**Background**

People who have lost a leg above the knee fall when a free-swinging knee folds under load, and walk slowly when the knee is stiff. Prosthetists need a right above-knee prosthetic leg with a microprocessor knee that resists bending while the wearer stands on it and swings freely at the next step. It need not drive the wearer upward. About 1,500 a year are needed, each fitted to one wearer's scanned limb.

**Goals**

- Carry a wearer of up to 125 kg.
- Brake up to 100 N m at the knee, from straight to 90 degrees, for stairs.
- Swing freely at up to 400 degrees/s.
- Bend to at least 110 degrees for sitting and kneeling.
- If power or control fails, resist bending but still let the leg straighten.
- Run 40 hours on a charge and recharge overnight.
- Let the prosthetist tilt socket and foot at least 6 degrees each way.

**Constraints**

- Mass: at most 3.7 kg with shoe and sock.
- Between knee and shoe, with the leg straight: at most 115 mm wide and 130 mm deep at any height, to go under trousers.
- Knee axis 500 mm above the ground; the limb ends 84 mm above that axis. The foot wears a size 41 walking shoe.
- Socket and foot join through the clinic's modular system: a four-sided inverted pyramid, 13 mm at its neck with sides at 14 degrees, on a dome of 30 mm radius, held by four M8 set screws; tubes are 34 mm.
- Structural tests along the leg: 2,065 N proof, 4,130 N ultimate.
- The wearer's whole weight on the folded leg counts as 430 N m on the knee's end stop.
- Used daily outdoors, in rain, dust and sweat.

**Design reasoning**

**What the wearer does to the leg**

125 kg is 1,226 N. The worst ordinary moment is toe-off, when the ground bears on the ball of the foot, 115 mm ahead of the ankle. I lean the shin 5 degrees forward, so the knee axis stands 27 mm ahead of the ankle. The knee then sees 1,226 N x 87.6 mm = 107 N m, which tries to over-straighten it, and the ankle 141 N m. The other knee cases are 100 N m of braking and 430 N m on the folded leg.

**Braking 100 N m with almost no electricity**

A friction brake on the axle is the simplest layout. With its lining at 28 mm radius it needs 3.6 kN of friction, and at a coefficient of 0.3 about 12 kN of clamping, changed at every step by a small motor. A hydraulic damper behind the knee needs a motor only to turn a valve, so I take that. The knee itself is a single hinge; a four-bar knee lifts the toe more in swing but adds loaded joints in the same width.

The damper pushes on a pin 20 mm from the axis. If that crank started square to the damper, its lever would be best with the leg straight, but it would reach dead centre at about 84 degrees. Starting it 55 degrees behind upright leaves it 2.5 degrees short of dead centre at 125 degrees of flexion. The lever is 14.8 mm straight, 19.4 mm at 30 degrees and 13.3 mm at 90 degrees. The stroke is 33 mm.

A 26 mm bore has 531 mm² of area. At 90 degrees, 100 N m needs 7.5 kN, or 142 bar. The relief valve opens at 160 bar, or 8.5 kN. A 15 mm crank would need about 190 bar there, too close to the cylinder's 200 bar rating. The cylinder is milled from 7075, hard anodised against wear and honed to size, with seats and threads masked so that plugs and bushes bite into bare metal. Its thinnest wall round the working bore is 3 mm: 20 MPa x 13 / 3 = 87 MPa.

The entering rod displaces 2.6 ml, which a spring-loaded 20 mm piston in the cylinder's foot takes up in 8.2 mm of travel.

**Two valves that fail the right way**

One valve would have to change over between bending and straightening. I use two rotary ones, so flexion can be stiff while extension stays open. Each is a ground steel core in a bronze sleeve. Pressure enters by two opposite ports and both core ends lie in the drain, so the knee's load does not jam it. Fine notches meter stance and flutes open for swing.

At 400 degrees/s the piston moves 140 mm/s and displaces 74 ml/s. Through 8 mm² that is 9 m/s and about 1 bar, or some 1 N m at the knee.

A torsion spring turns each valve home without power: flexion shut, extension open. It gives 26 N mm at the stop against an estimated 13 N mm for gearhead, seal and washer, and 45 N mm at the far end. With friction the motor needs about 50 of its rated 60 N mm. That margin is thin, but a weaker spring would eat into the safe return, so friction must be measured before release, and a stronger motor fitted if it is higher.

**Knee head, stops and frame**

The head is milled from 7075. Its 12 mm hardened axle runs in two drawn-cup needle bearings. Their worst case is the flexion stop, whose 15 kN puts about 7.5 kN on each; that is above the 6 to 7 kN static rating usual for caged needles in this size. So both are full-complement bearings, bought with a static rating of at least 10 kN, or 1.3 times the load. Before any leg goes to a wearer, a test must show that they still run freely after that load.

Both stops use one bridge between the frame's cheeks. In extension the nose lands on a TPU pad 38 mm ahead of the axis: 107 N m / 38 mm = 2.8 kN, or 5.4 MPa. In flexion two TPU bumpers meet the underside. At 430 N m, 28.5 mm out, they carry 15 kN on 375 mm², or 40 MPa. They come in three grades, stopping at 125, 121 and 117 degrees, because a socket set in flexion meets the calf earlier.

A carbon laminate frame would be lighter, but its bearing seats, trunnion threads and bridge would be separate bonded pieces. Milling starts from a block of about 3.9 kg. I choose an A356 investment casting with walls from 2 mm, 7 mm at the trunnions, and machine only seats, holes, threads and slit. It must come in T6, not yet in the parts list: I estimate peaks of 145 MPa on the flexion stop against a yield near 185 MPa.

**Fitting everything under the limb**

Only 84 mm separates knee axis and limb. Pyramid seat at 25 mm, receiver and gap 23.5, anchor 14, socket floor 15, inside plate 4 and liner with its play 2.1 add up to 83.6 mm.

The socket is one of a kind, so it is sintered in PA12 from the scan instead of laminated over a plaster model. The nylon floor is held between a cast stainless anchor and an aluminium plate by six M5 screws on a 47 mm circle. The 93 N m there puts 93 / (3 x 0.0235) = 1.3 kN on the worst screw. Steel sleeves take the preload. They are picked 0.1 mm shorter than the measured floor, so the nylon is squeezed by a set amount.

The pyramids are stainless 420, turned, milled and tempered. The knee pyramid's 18 mm spigot has a ground 1.5 mm root radius; the full 95 N m there gives a nominal 166 MPa.

**Shin and foot**

The 34 mm aluminium tube comes in graded lengths and is clamped over 40 mm by the frame's slit collar. Its wall is thinnest at the receiver's seat, where 141 N m gives 87 MPa. Strain gauges inside it report heel and toe load, and a magnet on the axle reports the knee angle.

The foot has no hinge. I buy a carbon keel of two springs. At the ankle bend, 1,226 N x 95 mm on a section 45 x 7 mm gives 317 MPa, against 1,400 MPa for the laminate. A moulded foam shell fills the shoe.

The calf cover is moulded in ASA, as two halves because a closed shell would not leave its tool. A TPU strip snaps over the rear joint.

**Leads, water and assembly**

One 18650 cell and the main board sit in the frame's front, behind a gasketed lid with seven screws. Both motor leads loop beneath the lower pivot, where the damper moves least, and pass a silicone seal. The angle and gauge leads pass grommets. The charging socket faces forward under a cap and the knee flap.

The damper is assembled, filled and pinned to the head on the bench. The frame receives bearings, electronics, lid and tube. Damper and head then enter from behind, followed by trunnions, axle, motor plugs and hood. Foot and socket join at their pyramids, then the covers close, and knee flap, sock and shoe go on last. Bumpers can be changed through the rear opening. Changing the cell means taking out the trunnions and swinging the damper back, so it is a workshop job.

**Check against the brief**

- Wearer of 125 kg, proof and ultimate load: to be tested. The socket floor is the weak place; I estimate 35 to 42 MPa at ultimate against 45. So close an estimate needs a full stress calculation before release, and a wider flange, plate and socket end if the margin proves so thin. A break at the knee pyramid's spigot drops the wearer, and at 17 mm its estimated fatigue safety would be only 1.3; at 18 mm it is 1.3 x (18 / 17)³ = 1.54. The head's front leans 20 degrees toward the bridge, which leaves 1.6 mm of wall at the bore's lower front edge and 1 mm of air to the bridge; at 16 degrees the wall would be only 0.6 mm. That wall's stress under press fit and braking must be worked out, and spigot and head tested, before the first fitting.
- Braking 100 N m to 90 degrees: to be tested on frame and bearings; the pressure suffices, as the relief valve allows 126 N m straight and 113 N m at 90 degrees. Beyond about 95 degrees it falls below 100 N m, and it nearly vanishes at full flexion. How soon stairs heat the oil to 85 C, where the knee stays stiff, is still to be calculated.
- Free swing at 400 degrees/s: to be tested. The floor check valve alone refills the piston side and needs about 5 mm² of opening, to be confirmed by its supplier.
- Bending 110 degrees: met, 117 with the thickest bumpers. The prosthetist must fit the right grade.
- Stiff without power, free to straighten: to be tested, with twice the estimated friction in the springs. A hung processor needs a watchdog to release the motors; the model has none yet.
- 40 hours: to be tested; 1.8 Ah allows a mean of 45 mA. Overnight charge: 1.8 Ah at 0.5 A is 3.6 hours plus the taper, to be tested.
- Tilt of 6 degrees: met, 7 fore and aft or sideways at both pyramids; along a diagonal the pyramid's corner meets the receiver's bore at a little over 6.
- Mass of 3.7 kg: missed. I estimate 3.6 kg of leg and 0.4 kg of shoe and sock, about 4.0 kg. The aluminium frame is a main cause. Before the frame's casting tool is ordered, I ask the buyer: is 4.0 kg acceptable, or is a dearer frame of bonded carbon laminate wanted, whose saving I would first have to work out? The model has only the cast frame.
- Width and depth: met, 102 mm of 115 and about 115 mm of 130.
- Knee height, limb end, shoe and modular joints: met: 500 mm; 83.6 of 84 mm; a 260 mm foot for size 41; 13 mm pyramids at 14 degrees, domes of 30 mm radius, M8 screws and 34 mm tube.
- 430 N m on the folded leg: to be tested, on a T6 casting with the full-complement needle bearings fitted. The knee pyramid's spigot also takes about 400 N m of it, nominally 700 MPa against a yield of 800, before any notch. Pyramid, anchor and socket floor must first be checked by calculation for this and strengthened where needed.
- Rain, dust and sweat: to be tested.
- 1,500 a year: to be confirmed with foundry, moulder and printer.
- The extension spring's estimated fatigue safety is 1.2 over 100,000 full strokes, so it is a service part.

design.py (build123d, millimetres) builds the pieces and their assembly, and ends with product, the parts list, where each made piece names the folder of its shop programs. Its other words: bodies: what moves as one, the first standing still; joins: how the copies of a body hold; joints: a tree, each at 0 in the pose drawn; holds_by: the pair that keeps a setting, or hand, or load; lifted: off the floor for this move; stops: copies that meet at the end of a range; loops: pins that close a linkage; springs: their two ends; order: each copy with the way it comes from, and how far; show: about six seconds of the product at work; stands: false if it is held, hung or bolted down; slings: cloth or cord fast to two bodies; bends: pressed aside as the other moves; carries: the load of its use; yearly: how many are made in a year; spec: the ratings, loads, sizes and flows of such a product; drives: what moves each axis; harnesses: wires and cables with their ends, holds and runs, cut to length. Part 1 of 4:

FILE: design.py
"""Right above-knee prosthesis: suction socket, microprocessor knee with a hydraulic damper, sensor tube, spring foot and calf cover."""
import functools
import math

from build123d import *


# Stance. x is to the wearer's right and y forward. Knee sizes count from the knee axis, foot sizes from the ground under the ankle.
LINE = 8  # the load line through both pyramids lies this far ahead of the knee axis
LEAN, TOE_OUT = 5, 2
ANKLE_Z, SHIN = 96, 405  # ground to the foot pyramid's base, and from there to the knee axis
FLEXION, WEARER = 125, 1226  # degrees, and newtons for 125 kg

# Socket. A row is (z, x0, x1, y0, y1, fullness); 2 is an ellipse.
SOCKET = [(56, -29.5, 29.5, -21.5, 37.5, 2), (62, -35, 35, -24.5, 44, 2), (68, -40, 41, -28, 49, 2), (82, -46, 48, -33.5, 55, 2.1), (103, -50, 54, -40.5, 58, 2.2),
          (125, -53, 57, -47.5, 60, 2.2), (150, -56, 61, -54, 61, 2.2), (195, -61, 67, -62, 64, 2.2), (240, -63, 74, -68, 67, 2.2)]
# The brim flares at the groin and in front, and widens behind to a seat for the ischium
SOCKET += [(256, -65, 76, -69, 68, 2.2), (270, -71, 78, -71, 72, 2.2), (285, -82, 80, -77, 81, 2.2), (300, -90, 82, -88, 89, 2.2), (320, -93, 85, -96, 92, 2.2),
           (345, -95, 95, -98, 94, 2.2)]
SOCKET_ROOM = [(81.5, -33, 34, -24, 42, 2), (86, -37.5, 40, -27.5, 46.5, 2), (94, -42.5, 46, -31.5, 51, 2.1), (106, -46, 50, -36.5, 54, 2.2), (125, -49, 53, -43.5, 56, 2.2),
               (150, -52, 57, -50, 57, 2.2), (195, -57, 63, -58, 60, 2.2), (240, -59, 70, -64, 63, 2.2), (256, -61, 72, -65, 64, 2.2), (270, -66, 74, -67, 67.5, 2.2),
               (285, -77, 76, -72, 76, 2.2), (300, -86, 78, -83, 85, 2.2), (320, -89, 81, -92, 88, 2.2), (350, -91, 93, -94, 90, 2.2)]
ROOM_SLOPES = (62, 38, 25, 14, 9, 8, 6, 4, 10, 21, 27, 24, 14, 10)  # of the wall at each row, from upright
BRIM = [(-110, 272), (-45, 274), (8, 291), (58, 316), (110, 324)]  # (x, z): low at the groin, high at the hip
BRIM_TILT = 6  # the front lies lower than the back, for sitting
SOCKET_SEAM = (58.5, 59.7, 0.5)  # the groove that sets off the collar at the socket's end: from z, to z, and its depth
LINER_WALL, LINER_PLAY, LINER_LIP = 2.4, 0.15, 10
AIR_VALVE_AT, AIR_VALVE_TURN, AIR_VALVE_DIP = (42.5, 33, 85), 27, 38
AIR_BOSS_D, AIR_VALVE_D, AIR_BOSS_RING = 40, 28, (33, 35, -0.8)
AIR_THREAD, AIR_SEAT, AIR_STEM, AIR_FLANGE_D, AIR_GROOVE = 16, 12.5, 17.5, 24, (8.75, 10.85, 1.1)  # the groove's radii and depth
PATCH_WALL, PATCH_CORNER, FLAP_CORNER, GLUE = 1.2, 20, 13, 0.05
SEAT_PATCH, PATCH_TURN = [(-46, 162), (47, 172), (58, 253), (-46, 253)], 30  # (across, z), turned toward the inner side
FLAP = [(-55, -46, 46, -30, 66, 2.7), (-42, -49, 49, -36, 70, 2.7), (-20, -49, 49, -38, 72, 2.7), (10, -48, 48, -38, 72, 2.6), (35, -43, 43, -36, 70, 2.5),
        (58, -39, 39, -34, 66, 2.3), (82, -48, 50, -38, 62, 2.2)] + SOCKET[4:8]
FLAP_EDGE = [(90, 152), (7, 156), (9, 122), (54, 116), (54, 58), (21, 46), (22, -10), (42, -39), (90, -45)]  # (y, z)

# Calf cover. A row is (z, half width, y0, y1, fullness).
CALF = [(z, -w, w, y0, y1, n) for z, w, y0, y1, n in [
    (-356, 34, -24, 47, 2.2), (-283, 36, -26, 49, 2.2), (-232, 39, -31, 51, 2.2), (-190, 44, -39, 54, 2.2), (-160, 49, -45, 57, 2.2), (-125, 51, -49, 58, 2.2),
    (-80, 50, -48.5, 60, 2.4), (-50, 47, -45, 62, 2.5), (-28, 45, -41, 66, 2.6), (-9, 45, -38, 68, 2.6), (15, 44, -31, 65, 2.6), (30, 40, -25, 58, 2.6), (44, 32, -16, 46, 2.6)]]
COVER_WALL, COVER_END, DRAFT = 2.5, -350, 1
SHUT_OFF = 4  # the lean of the lower end and the slit's top, where the mould's halves shut on each other
OPENING = [(29, 60), (29, -25), (27.5, -48), (21, -70), (0.6, -80.5)]
OPENING_FRONT, RIM_W, RIM_HEIGHT = 15, 2.5, 0.7
COVER_TOP = [(-60, 8), (-17, 28), (-5, 37), (37, -2), (43, -24), (54, -45), (90, -68)]  # (y, z); the kneecap's seam is its front part
CALF_LINE = [(-46, -7), (-26, -9), (-6, -17), (14, -36), (25, -68), (27, -106), (24, -150), (12, -180), (-7, -189), (-30, -188), (-50, -185)]
CREASE, CREASE_W, CREASE_DEPTH = [(6, -34), (-2, -56), (-11, -100), (-15, -145), (-14, -184)], 1.2, 0.4
RING_LINE, RINGS, RING_PITCH = [(-42, -228), (-20, -234), (3, -239), (26, -232), (58, -219)], 7, 9
GROOVE_W, GROOVE_DEPTH = 2, 0.9
VENT, VENT_W, VENT_EYE_D = ((-23, -22), (-29, -43)), 1.6, 3  # a slot with a round eye at each end
CHEEK_LINE = [(-32, 19), (-16, 22), (-2, 27), (8, 32)]  # the fine seam across the cheek's tip
SIDE_SCREW, WELL_D, WELL_FLOOR, EAR_X = (23, -21), 11, 35, (30, 32.5)
CUFF_BOLT, CUFF_WELL_D = (35, -319), 9  # closes the cover's front under the sock
COVER_RIBS, RIB_WALL = (-95, -150, -300, -338), 1.5
SLIT, LIP, BARB, STRIP_W, STRIP_TOP = 8, 2.5, 0.8, 28, -84.5
STRIP_T, STRIP_SEAMS, STRIP_SEAM = 2.8, (-12.6, -7.3, 12.6), (0.8, 0.4)
LIP_HEIGHT, BARB_UNDER, STRIP_RIB = 1.5, 0.4, (1.2, 3)  # from the calf's back; the ribs keep both lips from giving way inward
SEAM, KNEECAP_BACK, KNEECAP_TOP = 0.8, 20, 36
KNEECAP_RIBS = ((-18, -11, 11, 18), (8, -3, -27))  # x and z; they pass the load of kneeling to the frame
TETHER_X, TETHER_D, PULL_TAB = 13.75, 3, 8  # the charge cap's stud and tab

# Foot shell, sock and shoe. A row along the foot is (y, x0, x1, z0, z1, fullness, height of the widest line).
FOOT_SKIN = [(-63, -8, 8, 28, 64, 2.5, 42), (-60, -20, 20, 20, 77, 2.6, 38), (-50, -29, 29, 17, 90, 3, 36), (-30, -33, 33, 16, 106, 3, 34), (10, -34, 35, 16, 118, 3, 32),
             (45, -35, 38, 16, 104, 2.8, 30), (75, -38, 41, 16, 82, 3, 29), (110, -43, 44, 16, 65, 3, 28), (140, -45, 43, 16, 53, 3, 27),
             (168, -42, 35, 17, 45, 2.8, 27), (188, -35, 18, 21, 42, 2.5, 30), (197, -24, -4, 27, 38, 2.2, 32)]
SHELL_TOP, SHELL_MOUTH, SHELL_ROOF = 71, 105, 23  # the shell's rim, the front of its opening, and the slope of its roof, along which the springs enter
NUT_TUNNEL = (42, (146, 36), (139, 46))  # width, and two (y, z) of its front over the bolts
HEEL_LEDGE, LEDGE_Z = 5, (26.2, 30, 44)  # the ledge that locks the spring's heel: its reach; underside, edge and top of its lead-in
SOCK_LEG = [(56, -25, 25, -46, 56, 2.2), (80, -30, 30, -51, 62, 2.2), (102, -34, 34, -44, 57, 2.2), (126, -36, 36, -38, 53, 2.2),
            (152, -37, 37, -33, 54, 2.2), (185, -37, 37, -31, 55, 2.2), (216, -38, 38, -29, 54, 2.2)]  # upright rows, as for the socket
SOCK_WALL, SOCK_CUFF, SOCK_FOLDS = 1, 20, ([(-60, 178), (10, 179), (80, 174)], [(-60, 136), (10, 151), (80, 160)])
UPPER = [(-70, -10, 10, 18, 84, 2.5, 36), (-66, -26, 26, 12, 114, 3, 33), (-55, -35, 35, 10, 132, 3.2, 30), (-30, -40, 40, 10, 138, 3.4, 28), (10, -41, 42, 10, 138, 3.4, 27),
         (45, -42, 45, 10, 112, 2.8, 26), (75, -44, 47, 10, 89, 2.8, 26), (110, -49, 50, 10, 70, 2.7, 25), (140, -51, 49, 10, 58, 2.8, 25),
         (170, -48, 41, 12, 54, 2.8, 27), (192, -40, 26, 16, 52, 2.8, 30), (202, -31, 11, 21, 49, 2.5, 33), (206, -20, -2, 27, 43, 2.2, 34)]
SOLE = [(-78, -10, 10, 8, 23, 3, 14), (-73, -27, 27, 4, 31, 4, 12), (-57, -41, 41, -1, 33, 5, 10), (-30, -45, 45, -1, 29, 6, 10), (15, -44, 45, 3, 25, 6, 12),
        (70, -47, 50, -1, 22, 6, 10), (112, -53, 54, -1, 20, 6, 10), (145, -54, 52, 2, 21, 6, 11), (175, -50, 43, 7, 25, 6, 15), (198, -40, 26, 14, 32, 5, 22),
        (209, -22, 0, 22, 38, 3, 30)]
COLLAR = [(-90, 88), (-62, 90), (-46, 78), (-24, 68), (2, 80), (26, 97), (44, 102)]  # (y, z)
TONGUE = [(22, 88), (22, 124), (48, 140), (80, 140), (80, 88)]
HEEL_LOOP = [(-67, 76), (-72, 90), (-72, 106), (-68, 110), (-65, 102), (-65, 84)]
SHOE_SEAMS = [[(-80, 64), (-55, 64), (-30, 44), (0, 56), (26, 76), (60, 64), (100, 45), (132, 47), (148, 64)],
              [(-80, 78), (-62, 79), (-44, 66), (-24, 57), (4, 69), (28, 87), (62, 75), (102, 55), (124, 70)],
              [(60, 30), (100, 27), (150, 32), (180, 41), (194, 58)],
              [(-80, 52), (-62, 50), (-48, 40), (-42, 26)],
              [(-22, 24), (-2, 40), (13, 48), (32, 38), (54, 20)]]
TONGUE_SEAM, LACE_CLIP = [(15, 106), (45, 110), (85, 110)], ((0, 116, 69), 24, (14, 10, 7))
SOLE_FLEX, SOLE_LUGS, SOLE_LUG = (78, 135), (62.5, 83.5, 104.5, 125.5, 146.5), (11, 5, 1.2)  # y of the upright grooves and of the side lugs, and a lug's size
SOLE_LINE = [(-85, 21), (-40, 19), (15, 17), (70, 14), (130, 14), (175, 20), (215, 33)]
LACE_TOGGLE = ((0, 60, 103), 40, (14, 20, 7))  # place, slope and size
LACES, TREAD = (56, 72, 88, 104), (-54, -37, -20, -3, 52, 73, 94, 115, 136, 157, 178)

# Pyramid adapters of the modular prosthetic system: an inverted four-sided taper on a dome. Heights count from the dome's base.
DOME_R, DOME_CENTRE, DOME_D, SEAT_D, ALIGNMENT = 30, -21, 38, 37, 7
NECK, NECK_Z, PYRAMID_TOP, PYRAMID_TAPER = 13, 7, 18, 14
GRIP_Z, GRIP_SCREW, GRIP_PITCH, GRIP_TURNS = 14, 8, 1.25, 4
RECEIVER_BORE, RECEIVER_TOP, SOCKET_RECEIVER_D, TUBE_RECEIVER_D = 30, 23, 54, 46
SPIGOT, SPIGOT_L, SPIGOT_ROOT, CROSS_PIN_D = 18, 15, 1.5, 6  # the knee pyramid's spigot bends at every step, so its root has a radius
FOOT_BOLT, FOOT_STUD, CLOCK_D, CLOCK_L, CLOCK_Y = 10, 24, 5, 10, 11
RECEIVER_RELIEF, RECEIVER_NECK = (34, RECEIVER_TOP, RECEIVER_TOP + 2.5), 22  # root diameter, from z, to z; the bore under the thread
ANCHOR_THREAD, ANCHOR_PITCH, ANCHOR_D, ANCHOR_H, ANCHOR_TURN = 36, 1.5, 41.5, 14, 60
# Six screws hold the socket's floor between the anchor's flange and a plate inside. Steel sleeves take their preload off the nylon,
# and both seats end in a radius; the 93 N m of toe-off put 1.3 kN on a screw
FLANGE_D, FLANGE_Z, FLANGE_PCD, FLANGE_SCREW, SOCKET_FLOOR = 56, 9, 47, 5, 15
FLANGE_SLEEVE, FLANGE_EDGE, ANCHOR_PLATE_EDGE = (5.3, 7), 1.5, 3  # a sleeve's bore and diameter; radii of the edges that bear on the nylon
FLOOR_SQUEEZE = 0.1  # the sleeves come in graded lengths, and are picked so much shorter than the printed floor measures
ANCHOR_PLATE_D, ANCHOR_PLATE_BORE, ANCHOR_PLATE_T = 61, 30, 4
ANCHOR_LUG, ANCHOR_SCREW, SAW = (8, 30), (25.5, 4), 1.5  # half width, reach; (y, z); width of a clamp's slit
ANCHOR_CUT = (80, 39, 1)  # diameter, y and width of the cut that frees the clamp from the flange

# Knee head and axle
HEAD_W, HEAD_R, HEAD_TOP = 38, 28, 25
HUB_R, HUB_RAKE, HUB_FILLET = 14.5, 20, 6.5  # the rake leaves 1.6 of wall in front of the spigot's bore
HEAD_NOSE, NOSE_Z, NOSE_SLOPE, TAIL_REACH = 46, 15, (28, 4), 36  # the nose's top falls from a y by a height
FORK_W, FORK_FLOOR = 13, -7
FORK_RELIEF, FORK_WEB = 15, 7.2  # slope of the floor's lower part, which clears the rod to 9 degrees past straight, and its distance from the axis
SHIELD_W, SHIELD_T, SHIELD_START, SHIELD_END = 36, 1, 119, -22  # an angle from the front over the top, and a z
SHIELD_SLOT, SHIELD_BEADS, BEAD_R = (14, 130), (149, -3), 0.7  # the slot's width and the angle where it starts; the beads' angle and z
AXLE_D, AXLE_L, AXLE_BORE, AXLE_FLAT = 12, 60, 5, 5.5
AXLE_SCREW_X, AXLE_SCREW_LEAN = 13, 20  # it leans back, so that its key passes the pyramid
SPOT_FACE_D, SPOT_FACE_Z = 7, 24.5  # the flat on which that screw's hole starts square, and its distance from the axis
MAGNET_D, MAGNET_L, MAGNET_SEAT = 6, 4, 2  # the magnet stands out of the steel, which would short its field
BEARING_D, WASHER_D, WASHER_T, WASHER_SEAT = 16, 24, 1, 1.5  # a thrust washer stands so far out of the head, and is pressed so far into it
KNEE_SEAL, SEAL_GROOVE = (18, 1.5), (18.3, 22.3, 1.1)  # the O-ring, and its groove in the washer: two diameters and the depth
CHEEK_FACE, CHEEK_RAMP = 12.5, (-19, 11)  # the reach of the face that the seal runs on; y and angle of the lead-in behind it
# Both stops land on a bridge that is cast between the cheeks: the nose on a pad in its top, and the two tails' bumpers on its underside
BRIDGE_Y, BRIDGE_Z = 20.5, (0, 13)
PAD, PAD_Y, PAD_CORNER = (34, 16, 4), 38, 5
BUMPER_W, BUMPER_T, BUMPER_Y, BUMPER_STUD, BUMPER_STUDS = 12.5, 3, (21, TAIL_REACH), (3, 4), (25, 31.5)
BUMPER_WEDGES = (0, 4, 8)  # degrees of flexion that each grade of bumper takes off: for a socket that is upright, or flexed by up to 4 and 7 degrees
CRANK, CRANK_START, PIN_D, PIVOT = 20, 55, 8, (8, -185)  # the crank stays short of dead centre over the whole range

# Frame. A row is (z, half width, front, wall at the sides, corner radius)
FRAME = [(30, 25, 50, 5.5, 18), (-13, 25, 50, 5.5, 18), (-48, 24, 50, 2, 17), (-75, 24, 50, 2, 17), (-115, 24.6, 50, 2.6, 17.5), (-148, 25.6, 50, 4, 18),
         (-176, 27, 50, 7, 19), (-194, 27, 50, 7, 19), (-220, 25.5, 40, 5.7, 20), (-248, 20.5, 28.5, 5, 20)]
FRAME_WALL, FRAME_FRONT, FRAME_BROW, CHEEK_R = 2, 50, 30, 25  # at the brow's y the cheeks run down to the bridge
FRAME_BACK = [(-12, -40), (-13, -80), (-16, -130), (-15, -185), (-10, -226)]  # (y, z) of its open rear edge
BOSS_D, BOSS_X, PIVOT_BOSS_D, SIDE_BOSS_D, CHEEK_RUN_OUT = 30, 30, 26, 10, 8
COLLAR_D, COLLAR_Z, COLLAR_BLEND = 43, (-270, -226), (16, 24, 12)  # the walls run into the floor from one half width to another, over a height
CAP_SCREW_Y, CAP_WALL, CAP_DEPTH, CAP_D = 10.5, 1.2, 5.5, 29
LEAD_HOLE, LEAD_HOLE_D, GROMMET_SEAT_D, GROMMET_BORE, TUBE_LEAD_Y = (33.5, -68), 8, 12, 1.9, 15
CHARGE_Z, CHARGE_Y, CHARGE_BOSS_D, CHARGE_PORT_D, CHARGE_CAP_TILT = -16.5, 57, 19, 13, 5

# Shin tube, and the frame's slit collar that clamps it
TUBE_D, TUBE_BORE, TUBE_SEAT, TUBE_STOP, TUBE_SPIGOT, SPIGOT_BORE = 34, 29, 29.6, -230, 32, 25
TUBE_PIN = (5, 40)  # the spring pin that backs the receiver's glue and clocks the gauges; 35 N m press it on both walls with 110 MPa
CLAMP_LUG, CLAMP_SCREW = (10, 30, 16), (23.5, 8)  # half width, reach, height; (y, z) from the collar's mouth
CLAMP_SLIT, CLAMP_RELIEF_D = 27, 4  # the slit ends in a round hole
GAUGE_Z, TUBE_PLUG_Z = 75, 120  # above the foot pyramid

# Damper. Heights count from its lower pivot along the rod
BORE, ROD_D, ROD_THREAD, ROD_STUD, CHROME = 26, 10, 8, 9.5, 0.01  # the rod is ground under size by its chrome
CYLINDER_W, CYLINDER_Z, CYLINDER_CORNER, CYLINDER_HEEL = 32, (-16, 147), 12, -14.5
BLOCK_BACK, BLOCK_Z, BLOCK_RELIEF = -32, (30, 132), (-6, 65)  # the valve block is cut away on the flexion side, from (x, z)
FLUTE_Y, FLUTE_Z, FLUTE_W, FLUTE_DEPTH = -4, (19, 44), 16, 4  # the pockets that lighten both sides, from centre to centre
BORE_FLOOR, SPRING_SEAT_Z, SPRING_SEAT_D = 56.5, 55, 23.5
GLAND_D, GLAND_Z, GLAND_H, GLAND_FLANGE, SEAL_COVER_H, GUIDE_BUSH = 28, 125, 13.5, 3, 4.5, (12, 8)
PISTON_Z, PISTON_H, PISTON_PILOT, PISTON_PINS = 108, 12, (19, 1.5), 14  # the pilot centres the spring; the pins of a face spanner stand so far apart
STORE_D, STORE_ROOF, STORE_PISTON_Z, STORE_PISTON_H, END_CAP_D, END_CAP_Z = 20, 46, 27, 12, 22, (-12, -9)
STORE_NOSE = (14, 8)  # diameter and start; it meets the roof while the O-ring is still 2 short of the drain
EYE_D, EYE_W, EYE_NECK, EYE_SHANK, EYE_BUSH_D = 16, 12, 11, 21, 10
TRUNNION_D, BUSH_D, BUSH_DEPTH, BUSH_FLANGE, BUSH_FLANGE_D = 12, 14, 4.8, 1, 20  # 48 MPa on the bushes at 5.2 kN
TRUNNION_THREAD, TRUNNION_HEX, TRUNNION_HEAD, TRUNNION_BORE = 16, 19, 3, 7
# Flexion: piston side > flexion valve > accumulator > check valve > rod side. Extension: rod side > extension valve > accumulator > floor check valve > piston side.
VALVE_X, VALVE_Y, RETURN_Y = 8.5, -23, -19
DRAIN_Z, LOWER_PORT_Z, UPPER_PORT_Z, PORT_D, GALLERY_D = 42, 59, 122.4, 4, 4.2
SLEEVE_D, SLEEVE_Z, CORE_D, CORE_SEAT, STEM_D = 10, (28.5, 53), 6, 35, 3
# The working pressure stands round a sleeve's closed nose and enters by two opposite ports, so it presses the core to no side and no end.
# Both ends of the core and its stem seal lie in the drain, at the accumulator's 4.5 bar at most, whatever the knee carries.
SLEEVE_NOSE, SLEEVE_ROOF, SLEEVE_SEAT_TOP, METER_Z, STEM_BUSH_D = (8, 46.5), 1.5, 54, 48.5, 7  # the nose's diameter and start
SLEEVE_TAB, TAB_PLAY = 8, 0.08  # the tab slides along the cylinder's heel as the sleeve is pressed in, and clocks the ports within 1.2 degrees
# The oil, VG 46, is filled under vacuum past a ball that a set screw then seats. Meanwhile an M4 rod through the end cap holds the
# accumulator's piston back; unscrewed, it leaves 2.2 ml in reserve at 2.5 bar.
FILL_THREAD, FILL_DEPTH, FILL_BALL, FILL_ROD = 6, 9.5, 4.5, 4
# From shut, a valve opens its two notches evenly to 0.35 mm2 over 33 degrees, which is the range of stance, and then its two flutes to 8 mm2.
VALVE_TURN, WINDOW_D, WINDOW_THROW, NOTCH_W, NOTCH_TIP, NOTCH_THROW = 90, 2.5, 2.2, 0.4, 58, 0.85
STEM_SEAL, CORE_WAIST, DRAIN_DISC = (4.75, 1.3), (39.5, 45), (6, 1.6, 0.8)  # the disc's diameter, seat depth and thickness
CHECK_D, CHECK_SEAT, CHECK_L, CHECK_BORE, CHECK_Z = 5.5, 5.45, 7.3, 3, 46
# The floor check valve alone refills the piston side in the swing. It goes in from the working bore, whose pressure holds it on its shoulder.
FLOOR_CHECK_D, FLOOR_CHECK_SEAT, FLOOR_CHECK_L, FLOOR_CHECK_BORE = 8, 7.95, 10.8, 5
FLOOR_CHECK_Y, FLOOR_CHECK_Z, FLOOR_INLET = -5, 47.5, 6
RELIEF_D, RELIEF_SEAT, RELIEF_HEAD, RELIEF_Y = 6, 5.95, (8, 12), 4.5  # it opens at 160 bar, which is 165 N m at 30 degrees of flexion
PLUG_D, PLUG_L, PLUG_SEAT = 5, 5.5, 5.7
OIL_PROBE, PROBE_SLOT, PROBE_PLUG_Z = (6, 8), 4, -12  # the thermistor's can closes the return gallery; its lead runs down between the motors
PLATE_Z, PLATE_FLOOR, PLATE_SCREW_Y = 15, 2, -28.5
POCKET_D, POCKET_REACH, POCKET_CORNER = 8, 6.9, 1.6
MOTOR_D, MOTOR_L, MOTOR_PCD, MOTOR_PILOT, MOTOR_SOCKET = 13, 40, 10, 6, (8, 4.3, 3)
COUPLER_D, COUPLER_Z, TONGUE_T, STOP_LUG = 5.5, (19, 28.2), 2, (2, 5.2, 1.2)  # the lug's width, reach and height
# Without power a torsion spring turns each valve to its stop, where the encoder finds its zero: flexion shut, extension open.
# It gives 26 N mm at the stop and 45 at the far end, against 13: 9 to drive the gearhead back, 3.5 at the stem seal and 1 at the washer.
RETURN_SPRING, RETURN_PRELOAD, COIL_Z = (0.7, 3.4, 0.77, 9.8), 130, 19  # wire, mean radius, pitch and coils; degrees
TANG_LEAD, TANG_BEND, TANG_Z, TANG_HOLE = 2.4, 1.05, (15.5, COUPLER_Z[1]), 0.9
HOOD_Z, HOOD_WALL, HOOD_FRONT, HOOD_SCREWS, HOOD_PANEL, HOOD_END = (-32, 145), 1.5, -17, (70, 96), (28, 28), 5
HOOD_SEAM, HOOD_RELIEF = (123, 1.2), 0.4  # z and width of the seam that runs out from the panel, and the depth of both
HOOD_BEVEL = 22  # over the valve block its back leans away from the socket's end
FIT, END_PLAY, PRESS, BREAK = 0.04, 0.1, 0.03, 0.3  # running clearance, play at each end of a pivot, interference of a pressed pin or cup, and the usual chamfer
JOURNAL, LEAD_IN = 0.02, (0.55, 1.5)  # a lined bush's f7 shaft lies so far under its size; width and length of the 20 degree lead-in for an O-ring
SUNK_HEAD = 2.24  # ISO 10642, in diameters

# Electronics
BOARD, BOARD_Z, BOARD_Y, BOARD_SCREW = (33, 80, 1.6), -152, 37.6, 26
BOARD_PLUGS = {"J1": -4.5, "J2": -12.5, "J3": 11.5, "J4": 3.5, "J5": -11.5, "J6": 10.5, "J7": -1}  # x along the upper edge (J1 to J4) and the lower one
PLUG_NETS = {"J1": ["CELL", "NTC", "GND"], "J2": ["DC_IN", "GND"], "J3": ["+3V3", "GND", "SDA", "SCL"], "J4": ["+3V3", "VIB"],
             "J5": ["FLEX_1", "FLEX_2", "+3V3", "GND", "FLEX_A", "FLEX_B"], "J6": ["EXT_1", "EXT_2", "GND", "OIL", "+3V3", "GND", "EXT_A", "EXT_B"],
             "J7": ["+3V3", "FRONT", "GND", None, "+3V3", "REAR", "GND"]}
ANGLE_BOARD_D, ANGLE_BOARD_T = 26, 1
CELL_D, CELL_Z, CRADLES, CELL_PAD = 18.6, (-97, -29), (-42, -84), (16, 16, 6)
CARRIER_W, CARRIER_Z, CARRIER_WALL, CARRIER_SCREWS, VIBRATOR_Z = 12, (-186, -26), 1.5, (-116, -152), -106
LID = [(37.5, -0.5), (37.5, -13), (20, -35.5), (28.5, -230)]  # (y, z) of the wall that shuts them in the frame's front
# The lid lies on a foam gasket on a cast ledge, free of the frame's sides. Seven screws outside the gasket draw its feet down on the ledge.
BAY = [(14.4, -8.5), (14.4, -47), (17.4, -52), (17.4, -90), (14.4, -95), (14.4, -103), (17.4, -108), (17.4, -200), (13.5, -216)]  # (x, z) of the ledge's edge
GASKET_EDGES, GASKET_T, GASKET_GAP, LID_PLAY, LID_FOOT_D = (-0.8, 2.4), 3, 2, 0.5, 4
LID_SCREWS = [(0, -3.5), *((side * x, z) for x, z in ((19, -42), (19, -99), (11, -221)) for side in (1, -1))]
LID_RIB, LID_RIB_X, LID_RIBS = (1.2, 8), 17.8, ((-46, -95), (-103, -217))
LID_WALL, LID_WINDOW, LID_WINDOW_Z = 1.5, (23, 6), -210
LEAD_BORES = {-VALVE_X: 2.3, 0: 2.1, VALVE_X: 2.7}  # x and diameter of the lead seal's bores, each a little under its bundle
BEEPER, SOUND_HOLE, MEMBRANE = (10, 14.5), 4, (9, 0.3)  # its place on the board; a membrane over the lid's hole lets sound out and no water in

# Foot springs
SPRING_W, PLATFORM_W, SPRING_T, SPRING_TIP, SPRING_BEND, SPRING_SLOPE = 54, 45, 7, 4, 36, 60
SOLE_SPRING_Y, SOLE_SPRING_Z = (-52, 165), 22
PLATFORM, INSTEP_END = (-24, 20), 143
SPRING_BOLT, SPRING_BOLTS = 8, (12, 131)  # 35 beyond the line where the springs meet: the wearer on the heel pulls each with 2.2 kN
WEDGE_BACK, WEDGE_W = 28, 40
HEEL_Y, BALL_Y = -30, 115  # where the ground bears at heel strike and at toe-off


def sin(angle):
    return math.sin(math.radians(angle))


def cos(angle):
    return math.cos(math.radians(angle))


def tan(angle):
    return math.tan(math.radians(angle))


def damper_length(flexion):
    """From the lower pivot to the pin in the knee head."""
    return math.dist(PIVOT, (-CRANK * sin(CRANK_START + flexion), CRANK * cos(CRANK_START + flexion)))


# Places
PIN = (-CRANK * sin(CRANK_START), CRANK * cos(CRANK_START))
DAMPER_L, STROKE = damper_length(0), damper_length(0) - damper_length(FLEXION)
CHEEK_X, CARRIER_Y = HEAD_W / 2 + WASHER_T + END_PLAY, FRAME_FRONT - FRAME_WALL
CELL_Y = CARRIER_Y - CARRIER_WALL - 0.5 - CELL_D / 2
ANKLE = Pos(0, 0, ANKLE_Z) * Rot(-LEAN, 0, 0)
SHANK = ANKLE * Rot(0, 0, -TOE_OUT)
FOOT = SHANK * Rot(LEAN, 0, 0) * Pos(0, 0, -ANKLE_Z)
KNEE = ANKLE * Pos(0, -LINE, SHIN)
TOP = KNEE * Pos(0, LINE, HEAD_TOP)
AXLE_TURN = Rot(AXLE_SCREW_LEAN, 0, 0)
DAMPER = KNEE * Pos(0, *PIVOT) * Rot(math.degrees(math.asin((PIVOT[0] - PIN[0]) / DAMPER_L)), 0, 0)
ANCHOR = Pos(0, LINE, HEAD_TOP + RECEIVER_TOP + 0.5) * Rot(0, 0, ANCHOR_TURN)
AIR_VALVE = Pos(AIR_VALVE_AT) * Rot(0, 0, AIR_VALVE_TURN) * Rot(0, 90 + AIR_VALVE_DIP, 0)
RIGHT, LEFT, FRONT, BACK, DOWN = Rot(0, 90, 0), Rot(0, -90, 0), Rot(-90, 0, 0), Rot(90, 0, 0), Rot(180, 0, 0)  # where a piece's +Z points
STANDING = (Align.CENTER, Align.CENTER, Align.MIN)


# Shapes that flow

def section(row, lying):
    """A closed outline across a body. A lying body runs along Y and is flat underneath."""
    along, a0, a1, b0, b1, fullness = row[:6]
    widest, points = row[6] if lying else (b0 + b1) / 2, []
    for k in range(32):
        turn = 270 - k * 11.25 if lying else 150 + k * 11.25
        c, s = cos(turn), sin(turn)
        n = 4 if lying and s < 0 else fullness
        r = (abs(c) ** n + abs(s) ** n) ** (-1 / n)
        a, b = (a0 + a1) / 2 + (a1 - a0) / 2 * r * c, widest + r * s * (b1 - widest if s > 0 else widest - b0)
        points.append(Vector(a, along, b) if lying else Vector(a, b, along))
    return Wire([Edge.make_spline(points, periodic=True, parameters=list(range(33)))])


def even(rows, count=24):
    """Rows at even steps, on curves through the given ones that never overshoot."""
    steps = [math.hypot(b[0] - a[0], max(abs(v - u) for u, v in zip(a[1:5], b[1:5]))) for a, b in zip(rows, rows[1:])]
    rates = [[(v - u) / h for u, v in zip(a, b)] for a, b, h in zip(rows, rows[1:], steps)]
    slopes = [rates[0], *([2 * p * q / (p + q) if p * q > 0 else 0 for p, q in zip(a, b)] for a, b in zip(rates, rates[1:])), rates[-1]]
    out = []
    for i in range(count):
        s, k = i * sum(steps) / (count - 1), 0
        while k < len(steps) - 1 and s > steps[k]:
            s, k = s - steps[k], k + 1
        t, h = s / steps[k], steps[k]
        out.append([(1 + 2 * t) * (1 - t) ** 2 * a + t * (1 - t) ** 2 * h * p + t * t * (3 - 2 * t) * b + t * t * (t - 1) * h * q
                    for a, b, p, q in zip(rows[k], rows[k + 1], slopes[k], slopes[k + 1])])
    return out


def body(rows, grow=0.0, ends=(0, 0), lying=False, count=24):
    """A smooth solid through the rows, grown all round by grow, and longer at its two ends by ends."""
    rows, grown = even(rows, count), []
    for k, row in enumerate(rows):
        a, b = rows[max(k - 1, 0)], rows[min(k + 1, len(rows) - 1)]
        sides = [row[i] + (-1) ** i * grow * min(math.hypot(1, (b[i] - a[i]) / (b[0] - a[0])), 2.5) for i in range(1, 5)]
        grown.append([row[0], *sides, *row[5:]])
    grown[0][0] -= ends[0]
    grown[-1][0] += ends[1]
    return Solid.make_loft([section(row, lying) for row in grown])


def row_at(rows, along):
    """The row of a body at one place."""
    fine = even(rows, 200)
    a, b = next((a, b) for a, b in zip(fine, fine[1:]) if b[0] >= along)
    return [u + (v - u) * (along - a[0]) / (b[0] - a[0]) for u, v in zip(a, b)]


# Plain features

def brick(x0, x1, y0, y1, z0, z1):
    """A box between its faces."""
    return Solid.make_box(x1 - x0, y1 - y0, z1 - z0, Plane((x0, y0, z0)))


def rod(d, start, end):
    """A cylinder between two points."""
    way = Vector(end) - Vector(start)
    return Solid.make_cylinder(d / 2, way.length, Plane(start, z_dir=way))


def across(sketch, x0, x1):
    """A side outline in (y, z), drawn out from x0 to x1."""
    with BuildPart() as prism:
        extrude(Plane.YZ.offset(x0) * sketch, x1 - x0, dir=(1, 0, 0))
    return prism.part


def band(points, width):
    """A strip of even width along a smooth line."""
    line = Edge.make_spline([Vector(p) for p in points])
    left, right = ([line @ (k / 30) + (line % (k / 30)).rotate(Axis.Z, 90) * side * width / 2 for k in range(31)] for side in (1, -1))
    return between(left, right)


def between(left, right):
    """The face between two smooth lines."""
    with BuildSketch() as strip:
        with BuildLine():
            Spline(left)
            Line(left[-1], right[-1])
            Spline(right)
            Line(right[0], left[0])
        make_face()
    return strip.sketch


def outline(points, radius=0.0):
    """A polygon with rounded corners."""
    with BuildSketch() as shape:
        with BuildLine():
            Polyline(points, close=True)
        make_face()
        if radius:
            fillet(shape.vertices(), radius)
    return shape.sketch


def both_ways(half):
    """The corners of an outline, from those of its right half."""
    return half + [(-x, y) for x, y in reversed(half)]


def turned(points):
    """An outline in (radius, z), revolved about Z. A third number is the radius of the arc that arrives at that point."""
    with BuildPart() as piece:
        with BuildSketch(Plane.XZ):
            with BuildLine():
                for a, b in zip(points, points[1:] + points[:1]):
                    if len(b) > 2:
                        RadiusArc(a[:2], b[:2], b[2])
                    else:
                        Line(a[:2], b)
            make_face()
        revolve(axis=Axis.Z)
    return piece.part


def broken(points, size=BREAK):
    """An anticlockwise outline in (radius, z) with its square outer corners chamfered."""
    out = []
    for a, b, c in zip(points[-1:] + points, points, points[1:] + points[:1]):
        here = Vector(b[:2])
        come, go = (here - Vector(a[:2])).normalized(), (Vector(c[:2]) - here).normalized()
        out += [tuple(here - come * size)[:2], tuple(here + go * size)[:2]] if b[0] and come.cross(go).Z > 0.999 else [b]
    return out


def ring(bore, d, z0, z1):
    """The outline of a plain ring, or of a groove."""
    return [(bore / 2, z0), (d / 2, z0), (d / 2, z1), (bore / 2, z1)]


def drilled(d, at, along, depth, tap=0):
    """A hole from at, with the drill's point; tapped to the size tap, it is drawn at that size and three pitches shorter."""
    point = [(d / 2, depth), (0, depth + d / 2 / tan(59))]
    thread = depth - 3 * (tap - d)
    return Plane(at, z_dir=along) * turned([(0, 0), (tap / 2, 0), (tap / 2, thread), (d / 2, thread), *point] if tap else [(0, 0), (d / 2, 0), *point])


def grooved(profile, *grooves):
    """A turned piece with grooves round its outside."""
    with BuildPart() as piece:
        add(turned(profile))
        for root, z0, z1 in grooves:
            add(turned(ring(root, 60, z0, z1)), mode=Mode.SUBTRACT)
    return piece.part


# Socket

def above_brim(lift=0):
    """All that is trimmed off above the socket's brim."""
    with BuildPart() as waste:
        with BuildSketch(Plane.XZ.rotated((-BRIM_TILT, 0, 0))):
            with BuildLine():
                edge = Spline([(x, z + lift) for x, z in BRIM])
                Polyline(edge @ 1, (BRIM[-1][0], 400), (BRIM[0][0], 400), edge @ 0)
            make_face()
        extrude(amount=160, both=True)
    return waste.part


def socket_form(grow=0.0):
    """The socket's outside."""
    return body(SOCKET, grow, count=40)


def socket_room(inset=0.0):
    """The room in the socket, with a flat behind the air valve."""
    steps = [(inset * sin(slope), inset * cos(slope)) for slope in ROOM_SLOPES]
    with BuildPart() as room:
        add(body([(z + up, x0 + side, x1 - side, y0 + side, y1 - side, n) for (z, x0, x1, y0, y1, n), (up, side) in zip(SOCKET_ROOM, steps)], count=56))
        split(bisect_by=Plane(AIR_VALVE).offset(-AIR_SEAT - inset), keep=Keep.BOTTOM)
    return room.part


FLANGE_HOLES = [(FLANGE_PCD / 2 * cos(turn), FLANGE_PCD / 2 * sin(turn)) for turn in range(0, 360, 60)]
ANCHOR_PLATE_Z = ANCHOR_H + SOCKET_FLOOR


def anchor_plate_profile(play=0.0, high=ANCHOR_PLATE_T):
    """The anchor plate, or its seat, in (radius, z)."""
    inner, outer, edge = ANCHOR_PLATE_BORE / 2 - play, ANCHOR_PLATE_D / 2 + play, ANCHOR_PLATE_EDGE
    return [(inner, 0), (outer - edge, 0), (outer, edge, -edge), (outer, high), (inner, high)]


def anchor_bed():
    """The seats under and over the socket's floor, the screws' holes, and the way to the clamp"""
    half, reach = ANCHOR_LUG
    with BuildPart() as bed:
        add(rod(FLANGE_D + 0.4, (0, 0, 0), (0, 0, ANCHOR_H)))
        fillet(bed.edges().sort_by(Axis.Z)[-1], FLANGE_EDGE)
        add(brick(-half - 0.5, reach, ANCHOR_SCREW[0] - 4, reach + 5, 0, FLANGE_Z + 0.5))
        add(Pos(0, 0, ANCHOR_PLATE_Z) * turned(anchor_plate_profile(0.2, ANCHOR_PLATE_T + 1)))
        add([rod(FLANGE_SLEEVE[1] + 0.3, (*at, 0), (*at, ANCHOR_PLATE_Z)) for at in FLANGE_HOLES])
    return bed.part


def make_socket():
    # Its room is a scan of the formed inner socket, with the valve's hole, so the two nest however the sheet has thinned
    low, high, deep = SOCKET_SEAM
    with BuildPart() as socket:
        add(socket_form())
        add(brick(-60, 60, -60, 60, low, high) - socket_form(-deep), mode=Mode.SUBTRACT)
        add(AIR_VALVE * turned([(0, 0), (AIR_BOSS_D / 2 - 1, 0), (AIR_BOSS_D / 2, -1), (AIR_BOSS_D / 2 + 2, -12), (0, -12)]))
        add(socket_room(), mode=Mode.SUBTRACT)
        add(above_brim(), mode=Mode.SUBTRACT)
        add(AIR_VALVE * rod(AIR_THREAD + 0.5, (0, 0, 1), (0, 0, -AIR_STEM)), mode=Mode.SUBTRACT)
        add(AIR_VALVE * rod(AIR_BOSS_RING[1], (0, 0, 0), (0, 0, 6)), mode=Mode.SUBTRACT)
        add(AIR_VALVE * turned(ring(*AIR_BOSS_RING, 0)), mode=Mode.SUBTRACT)
        add(ANCHOR * anchor_bed(), mode=Mode.SUBTRACT)
    return socket.part


def make_inner_socket():
    # The flared brim's edge is drawn square; the prosthetist buffs it round
    with BuildPart() as liner:
        add(socket_room(LINER_PLAY))
        add(socket_room(LINER_WALL), mode=Mode.SUBTRACT)
        add(above_brim(LINER_LIP), mode=Mode.SUBTRACT)
        add(AIR_VALVE * rod(AIR_THREAD + 0.5, (0, 0, 1), (0, 0, -AIR_STEM)), mode=Mode.SUBTRACT)
    return liner.part


def seat_patch_edge():
    """The seat patch's outline, drawn out through the socket's back."""
    with BuildPart() as edge:
        extrude(Rot(0, 0, -PATCH_TURN) * (Plane.XZ.offset(10) * outline(SEAT_PATCH, PATCH_CORNER)), 110, dir=(-sin(PATCH_TURN), -cos(PATCH_TURN), 0))
    return edge.part


def make_seat_patch():
    with BuildPart() as patch:
        add(socket_form(PATCH_WALL))
        add(seat_patch_edge(), mode=Mode.INTERSECT)
        add(socket_form(GLUE), mode=Mode.SUBTRACT)
    return patch.part


def flap_edge():
    """The knee flap's outline: a band round the socket, a neck beside the valve and a lobe over the knee."""
    return across(outline(FLAP_EDGE, FLAP_CORNER), -90, 90)


def make_knee_flap():
    with BuildPart() as flap:
        add(body(FLAP, PATCH_WALL))
        add(flap_edge(), mode=Mode.INTERSECT)
        add(body(FLAP, GLUE), mode=Mode.SUBTRACT)
    return flap.part


# Calf cover

def spine(inner, outer, z0, z1):
    """A band that follows the back of the calf, from inner to outer behind it."""
    rows = [row_at(CALF, z0 + (z1 - z0) * k / 20) for k in range(21)]
    return between(*([(row[3] - behind, row[0]) for row in rows] for behind in (inner, outer)))


def barb(play, z0, z1):
    """The ramped barb along the right lip, or the room for it in the strip"""
    root = SLIT + LIP + play / 2
    with BuildPart() as ridge:
        loft([Plane.YZ.offset(x) * spine(BARB_UNDER - play, high + play, z0, z1) for x, high in ((root, LIP_HEIGHT), (root + BARB, LIP_HEIGHT - BARB))], ruled=True)
    return ridge.part


def opening_edge(grow=0.0):
    """The right half of the rear opening, as seen from behind."""
    edge = [(x + grow * x / OPENING[0][0], z - grow * (1 - (x / OPENING[0][0]) ** 2)) for x, z in OPENING]
    with BuildSketch() as opening:
        with BuildLine():
            Spline(edge[1:], tangents=((0, -1), (-1, -0.1)))
            Polyline(edge[-1], (-5, edge[-1][1]), (-5, edge[0][1]), *edge[:2])
        make_face()
    return opening.sketch


def cover_outside():
    """The right half's outer form: grooves, the opening's rim, the screws' wells and the lip for the closure strip."""
    with BuildPart() as grooves:
        add(across(band(CALF_LINE, GROOVE_W), STRIP_W / 2, 70))
        for k in range(RINGS):
            add(across(band([(y, z - k * RING_PITCH) for y, z in RING_LINE], GROOVE_W), -5, 70))
        add(body(CALF, -GROOVE_DEPTH), mode=Mode.SUBTRACT)
    with BuildPart() as crease:
        add([across(band(line, CREASE_W), STRIP_W / 2, 70) for line in (CREASE, CHEEK_LINE)])
        add(body(CALF, -CREASE_DEPTH), mode=Mode.SUBTRACT)
    with BuildPart() as rim:
        extrude(Plane.XZ * opening_edge(RIM_W), 70)
        add(body(CALF, RIM_HEIGHT, (0, -1)), mode=Mode.INTERSECT)
    with BuildPart() as outside:
        add(body(CALF))
        add([grooves.part, crease.part], mode=Mode.SUBTRACT)
        add(rim.part)
        add(across(spine(-2.4, LIP_HEIGHT, COVER_END - 2, STRIP_TOP - 2), SLIT - 2, SLIT + LIP))
        add(barb(0, COVER_END - 2, STRIP_TOP - 2))
        add(Solid.make_cone(WELL_D / 2 - 0.3, WELL_D / 2 + 0.3, 20, Plane((WELL_FLOOR, *SIDE_SCREW), z_dir=(1, 0, 0))), mode=Mode.SUBTRACT)
        add(Solid.make_cone(CUFF_WELL_D / 2, CUFF_WELL_D / 2 + 0.6, 35, Plane((COVER_WALL, *CUFF_BOLT), z_dir=(1, 0, 0))), mode=Mode.SUBTRACT)
    return outside.part


def cover_ribs():
    """Two ribs that bear on the frame's side and two that cradle the tube"""
    with BuildPart() as ribs:
        with BuildSketch(Plane.YZ.offset(55)):
            with Locations([(16, z) for z in COVER_RIBS[:2]]):
                Rectangle(48, RIB_WALL + 0.3)
            with Locations([(LINE, z) for z in COVER_RIBS[2:]]):
                Rectangle(26, RIB_WALL + 0.5)
        extrude(amount=-47, taper=0.6)
        add(frame_form(), mode=Mode.SUBTRACT)
        add(rod(TUBE_D, (0, LINE, COVER_END), (0, LINE, COLLAR_Z[0])), mode=Mode.SUBTRACT)
    return ribs.part


def cover_room():
    """The room in the right half, less the wells' bosses and the ribs that bear on frame and tube."""
    with BuildPart() as room:
        add(body(CALF, -COVER_WALL, (1, 1)))
        add(Solid.make_cone(WELL_D / 2 + 1.5, WELL_D / 2 + 2.1, 20, Plane((EAR_X[1], *SIDE_SCREW), z_dir=(1, 0, 0))), mode=Mode.SUBTRACT)
        add(rod(4.5, (EAR_X[0], *SIDE_SCREW), (WELL_FLOOR, *SIDE_SCREW)))
        add(Solid.make_cone(CUFF_WELL_D / 2 + 1.6, CUFF_WELL_D / 2 + 2.2, 35, Plane((0, *CUFF_BOLT), z_dir=(1, 0, 0))), mode=Mode.SUBTRACT)
        add(rod(3.4, (-1, *CUFF_BOLT), (COVER_WALL, *CUFF_BOLT)))
        add(cover_ribs(), mode=Mode.SUBTRACT)
    return room.part


def over_seam(gap=0.0):
    """All that lies above the cover's top edge, or a gap further on."""
    edge = [(y + gap, z + gap) for y, z in COVER_TOP]
    with BuildSketch() as above:
        add(outline(edge + [(edge[-1][0], 70), (edge[0][0], 70)]))
        for corners, radius in ((edge[1:3], 10), (edge[3:-1], 35)):
            fillet(above.vertices().filter_by(lambda v: any(math.dist((v.X, v.Y), corner) < 0.01 for corner in corners)), radius)
    return above.sketch


def top_edge(x):
    """What lies above the right half's drafted top edge, in the section at x."""
    return over_seam((x - 45) * tan(DRAFT))


def over_cover():
    """All that lies above the right half."""
    with BuildPart() as above:
        loft([Plane.YZ.offset(x) * top_edge(x) for x in (-5, 80)])
    return above.part


def cover_waste():
    """What else is open in the right half: the left side, the rear opening and slit, and the lower end."""
    top, side, lean = STRIP_TOP + 0.5, row_at(CALF, COVER_END)[2], tan(SHUT_OFF)
    slit = outline([(-5, -400), (SLIT, -400), (SLIT, top), (-5, top + (SLIT + 5) * lean)])
    under = outline([(-5, -400), (80, -400), *((x, COVER_END + (side - x) * lean) for x in (80, -5))])
    with BuildPart() as waste:
        for edge in (opening_edge(), slit):
            extrude(Plane.XZ.offset(-OPENING_FRONT) * edge, 120, dir=(0, -1, 0))
        add(brick(-5, OPENING[-1][0], -105, OPENING_FRONT, -400, OPENING[-1][1]))
        add(brick(-80, 0, -120, 120, -400, 90))
        extrude(Plane.XZ * under, 120, both=True)
    return waste.part

def cover_vent():
    """The slot beside the rear opening."""
    with BuildPart() as vent:
        with BuildSketch(Plane.YZ.offset(20)):
            SlotCenterPoint((Vector(VENT[0]) + Vector(VENT[1])) / 2, VENT[1], VENT_W)
        extrude(amount=30, taper=-DRAFT)
        with BuildSketch(Plane.YZ.offset(20)):
            with Locations(*VENT):
                Circle(VENT_EYE_D / 2)
        extrude(amount=30, taper=-DRAFT)
    return vent.part


@functools.cache
def make_right_cover():
    # One wrap-round shell is moulded as two halves, which come off with three screws and the strip
    with BuildPart() as cover:
        add(cover_outside())
        add(cover_waste() + over_cover(), mode=Mode.SUBTRACT)
        add(cover_room(), mode=Mode.SUBTRACT)
        add(cover_vent(), mode=Mode.SUBTRACT)
    return cover.part


def make_left_cover():
    with BuildPart() as cover:
        mirror(make_right_cover(), Plane.YZ)
    return cover.part


def kneecap_zone():
    """The part of the calf's form that belongs to the kneecap."""
    with BuildPart() as zone:
        add(across(over_seam(SEAM), -70, 70))
        add(across(outline([(KNEECAP_BACK, -70), (100, -70), (100, KNEECAP_TOP + 3), (KNEECAP_BACK, KNEECAP_TOP)]), -70, 70), mode=Mode.INTERSECT)
    return zone.part


def kneecap_ears():
    """Two webs that reach back inside the cover to the side screws"""
    y, z = SIDE_SCREW
    with BuildPart() as ears:
        with BuildSketch(Plane.XZ.offset(7 - y)):
            with Locations((sum(EAR_X) / 2, z + 4)):
                Rectangle(EAR_X[1] - EAR_X[0] - 0.2, 20)
        extrude(amount=-55, taper=-0.55)
        add(body(CALF, -COVER_WALL / 2), mode=Mode.INTERSECT)
        mirror(about=Plane.YZ)
    return ears.part


def kneecap_ribs():
    """A grid that bears on the frame's front"""
    upright, level = KNEECAP_RIBS
    with BuildPart() as ribs:
        for places, size in (([(x, -9) for x in upright], (RIB_WALL - 0.4, 70)), ([(0, z) for z in level], (sum(EAR_X), RIB_WALL - 0.4))):
            with BuildSketch(Plane.XZ.offset(4 - FRAME_FRONT)):
                with Locations(places):
                    Rectangle(*size)
            extrude(amount=-25, taper=-0.55)
        add(body(CALF, -COVER_WALL / 2 - 0.2), mode=Mode.INTERSECT)
        add(frame_form(), mode=Mode.SUBTRACT)
    return ribs.part


def charge_port():
    """The hole under the flap through which the charger is plugged in, and that for its cap's tether"""
    return [rod(d, (x, FRAME_FRONT, CHARGE_Z), (x, 80, CHARGE_Z)) for d, x in ((CHARGE_PORT_D, 0), (TETHER_D, TETHER_X))]


EAR_HOLES = [(4.5, (side * EAR_X[1], *SIDE_SCREW), (-side, 0, 0), 4) for side in (1, -1)]


def make_kneecap():
    with BuildPart() as cap:
        add(body(CALF))
        add(kneecap_zone(), mode=Mode.INTERSECT)
        add(body(CALF, -COVER_WALL, (1, 1)), mode=Mode.SUBTRACT)
        add(kneecap_ears())
        add(kneecap_ribs())
        add([*charge_port(), *(drilled(*hole) for hole in EAR_HOLES)], mode=Mode.SUBTRACT)
    return cap.part


def strip_outside():
    """The closure strip with its lengthwise seams, before its channel is sunk."""
    wide, deep = STRIP_SEAM
    with BuildPart() as strip:
        add(across(spine(-0.4, STRIP_T, COVER_END, STRIP_TOP), -STRIP_W / 2, STRIP_W / 2))
        add([across(spine(STRIP_T - deep, STRIP_T + 1, COVER_END - 1, STRIP_TOP + 1), x - wide / 2, x + wide / 2) for x in STRIP_SEAMS], mode=Mode.SUBTRACT)
    return strip.part


def strip_channel():
    """The channel that snaps over both lips of the cover"""
    half, ends = SLIT + LIP + END_PLAY / 2, (COVER_END - 2, STRIP_TOP - 1.8)
    with BuildPart() as channel:
        add(barb(END_PLAY, *ends))
        mirror(about=Plane.YZ)
        add(across(spine(-3, LIP_HEIGHT + END_PLAY, *ends), -half, half))
    return channel.part


def strip_ribs():
    """A rib inside each lip"""
    (wide, high), root = STRIP_RIB, LIP_HEIGHT + END_PLAY
    with BuildPart() as ribs:
        add(across(spine(root - high, root + 0.4, COVER_END + 1, STRIP_TOP - 3), SLIT - END_PLAY - wide, SLIT - END_PLAY))
        mirror(about=Plane.YZ)
    return ribs.part


def make_closure_strip():
    with BuildPart() as strip:
        add(strip_outside())
        add(strip_channel(), mode=Mode.SUBTRACT)
        add(strip_ribs())
    return strip.part


# Sock and shoe

def make_sock():
    with BuildPart() as sock:
        add(body(FOOT_SKIN, SOCK_WALL, (SOCK_WALL, SOCK_WALL), lying=True))
        add(body(SOCK_LEG))
        add(body(SOCK_LEG, 0.8) & brick(-60, 60, -60, 80, SOCK_LEG[-1][0] - SOCK_CUFF, SOCK_LEG[-1][0] - 1))
        add([body(SOCK_LEG, 0.8) & across(band(fold, 6), -60, 60) for fold in SOCK_FOLDS])
        add(body(FOOT_SKIN, GLUE, (GLUE, GLUE), lying=True), mode=Mode.SUBTRACT)
        add(body(SOCK_LEG, -SOCK_WALL, (-1, 1)), mode=Mode.SUBTRACT)
    return sock.part


def make_shoe_upper():
    with BuildPart() as seams:
        for line in SHOE_SEAMS:
            add(across(band(line, 2), -70, 70))
        add(body(UPPER, -1, (-1, -1), lying=True), mode=Mode.SUBTRACT)
    with BuildPart() as laces:
        with BuildSketch(Plane.XY.offset(58)):
            with Locations([(0, y) for y in LACES]):
                SlotOverall(44, 3.5, rotation=14)
                SlotOverall(44, 3.5, rotation=-14)
        extrude(amount=80)
        add(body(UPPER, 2.5, lying=True), mode=Mode.INTERSECT)
    with BuildPart() as tongue:
        add(body(SOCK_LEG, 6) & across(outline(TONGUE, 8), -60, 60))
        add(across(band(TONGUE_SEAM, 2), -60, 60) - body(SOCK_LEG, 5), mode=Mode.SUBTRACT)
    with BuildPart() as upper:
        add(body(UPPER, lying=True))
        add(seams.part, mode=Mode.SUBTRACT)
        add(laces.part)
        for at, slope, size in (LACE_TOGGLE, LACE_CLIP):
            with Locations(Pos(at) * Rot(-slope, 0, 0)):
                Box(*size)
        with BuildSketch(Plane.YZ):
            with BuildLine():
                Spline(COLLAR)
                Polyline(COLLAR[-1], (COLLAR[-1][0], 170), (COLLAR[0][0], 170), COLLAR[0])
            make_face()
        extrude(amount=70, both=True, mode=Mode.SUBTRACT)
        add(tongue.part)
        add(across(band(HEEL_LOOP, 2), -7, 7))
        add(body(FOOT_SKIN, SOCK_WALL + GLUE, (2, 2), lying=True), mode=Mode.SUBTRACT)
        add(body(SOCK_LEG, 0.3), mode=Mode.SUBTRACT)
        add(body(SOLE, lying=True), mode=Mode.SUBTRACT)
    return upper.part


def make_shoe_sole():
    with BuildPart() as groove:
        add(across(band(SOLE_LINE, 2), -70, 70))
        add([brick(-70, 70, y - 1, y + 1, SOLE_LINE[3][1], 40) for y in SOLE_FLEX])
        add(body(SOLE, -1, (-1, -1), lying=True), mode=Mode.SUBTRACT)
    with BuildPart() as lugs:
        with BuildSketch(Plane.YZ):
            with Locations([(y, row_at(SOLE, y)[3] + 8) for y in SOLE_LUGS]):
                SlotOverall(*SOLE_LUG[:2])
        extrude(amount=70, both=True)
        add(body(SOLE, SOLE_LUG[2], lying=True), mode=Mode.INTERSECT)
    with BuildPart() as sole:
        add(body(SOLE, lying=True))
        add(lugs.part)
        add(groove.part, mode=Mode.SUBTRACT)
        split(bisect_by=Plane.XY)
        add(body(FOOT_SKIN, SOCK_WALL + GLUE, (2, 2), lying=True), mode=Mode.SUBTRACT)
        with BuildSketch(Plane.YZ):
            with Locations([(y, row_at(SOLE, y)[3] + 2) for y in TREAD]):
                Trapezoid(9, 12, 75)
        extrude(amount=70, both=True, mode=Mode.SUBTRACT)
    return sole.part


# Pyramids, receivers and shin tube

def on_dome(radius):
    """The point of the dome at that radius."""
    return radius, DOME_CENTRE + math.sqrt(DOME_R ** 2 - radius ** 2)


PYRAMID_R = math.sqrt(DOME_R ** 2 - (NECK_Z - DOME_CENTRE) ** 2)
DOME = [(DOME_D / 2, 0), on_dome(DOME_D / 2), (PYRAMID_R, NECK_Z, -DOME_R), (PYRAMID_R, PYRAMID_TOP), (0, PYRAMID_TOP)]
DOME_SEAT = [on_dome(RECEIVER_BORE / 2), (*on_dome(SEAT_D / 2), DOME_R)]
SPIGOT_R = (SPIGOT + PRESS) / 2
KNEE_PYRAMID = broken([(0, -SPIGOT_L), (SPIGOT_R, -SPIGOT_L), (SPIGOT_R, -SPIGOT_ROOT), (SPIGOT_R + SPIGOT_ROOT, 0, SPIGOT_ROOT), *DOME])
FOOT_PYRAMID = broken([(0, -FOOT_STUD), (FOOT_BOLT / 2, -FOOT_STUD), (FOOT_BOLT / 2, 0), *DOME])
SOCKET_RECEIVER = broken([*DOME_SEAT, (SOCKET_RECEIVER_D / 2 - 3, 3.6), (SOCKET_RECEIVER_D / 2, 7), (SOCKET_RECEIVER_D / 2, 12), (SOCKET_RECEIVER_D / 2 - 5, RECEIVER_TOP, -16),
                          (ANCHOR_THREAD / 2, RECEIVER_TOP), (ANCHOR_THREAD / 2, RECEIVER_TOP + ANCHOR_H), (RECEIVER_NECK / 2, RECEIVER_TOP + ANCHOR_H),
                          (RECEIVER_NECK / 2, PYRAMID_TOP + 2), (RECEIVER_BORE / 2, PYRAMID_TOP + 2)], 0.8)
TUBE_RECEIVER = broken([*DOME_SEAT, (TUBE_RECEIVER_D / 2, 3.2), (TUBE_RECEIVER_D / 2, 16), (TUBE_D / 2 + 0.5, RECEIVER_TOP), (TUBE_SEAT / 2 - GLUE, RECEIVER_TOP),
                        (TUBE_SEAT / 2 - GLUE, RECEIVER_TOP + TUBE_SPIGOT), (SPIGOT_BORE / 2, RECEIVER_TOP + TUBE_SPIGOT),
                        (SPIGOT_BORE / 2, PYRAMID_TOP + 2), (RECEIVER_BORE / 2, PYRAMID_TOP + 2)], 0.5)
# Each alignment screw bears square on a face of the pyramid; these are the places of their tips. At a large tilt, longer and shorter ones are fitted.
GRIPS = [Rot(0, 0, turn) * Pos(NECK / 2 + (GRIP_Z - NECK_Z) * tan(PYRAMID_TAPER), 0, GRIP_Z) * Rot(0, 90 + PYRAMID_TAPER, 0) for turn in (0, 90, 180, 270)]
GRIP_HOLES = [(6.8, tuple((grip * Pos(0, 0, 21)).position), tuple(-grip.z_axis.direction), 23, GRIP_SCREW) for grip in GRIPS]
CLOCK_HOLE = (CLOCK_D + 0.1, (0, -CLOCK_Y, 0), (0, 0, 1), CLOCK_L - SPRING_T + 0.3)
TUBE_PIN_HOLE = (TUBE_PIN[0], (TUBE_D / 2, 0, RECEIVER_TOP + TUBE_SPIGOT / 2), (-1, 0, 0), TUBE_D + 1)
CROSS_HOLE = (CROSS_PIN_D, (SPIGOT / 2 + 0.1, 0, -SPIGOT_L / 2), (-1, 0, 0), SPIGOT + 1)


def pyramid(profile, hole):
    # Tempered to a yield of 800 MPa; a screw at 15 N m presses with 395, and with 560 at toe-off
    with BuildPart() as flanks:
        with BuildSketch(Plane.XY.offset(NECK_Z)):
            Rectangle(NECK, NECK)
        extrude(amount=PYRAMID_TOP, taper=-PYRAMID_TAPER)
        add(brick(-30, 30, -30, 30, -30, NECK_Z))
    with BuildPart() as adapter:
        add(turned(profile))
        add(flanks.part, mode=Mode.INTERSECT)
        add(drilled(*hole), mode=Mode.SUBTRACT)
    return adapter.part


def make_knee_pyramid():
    return pyramid(KNEE_PYRAMID, CROSS_HOLE)


def make_foot_pyramid():
    return pyramid(FOOT_PYRAMID, CLOCK_HOLE)


def receiver(profile, holes, *reliefs):
    with BuildPart() as cup:
        add(grooved(profile, *reliefs))
        add([drilled(*hole) for hole in holes], mode=Mode.SUBTRACT)
    return cup.part


def make_socket_receiver():
    return receiver(SOCKET_RECEIVER, GRIP_HOLES, RECEIVER_RELIEF)
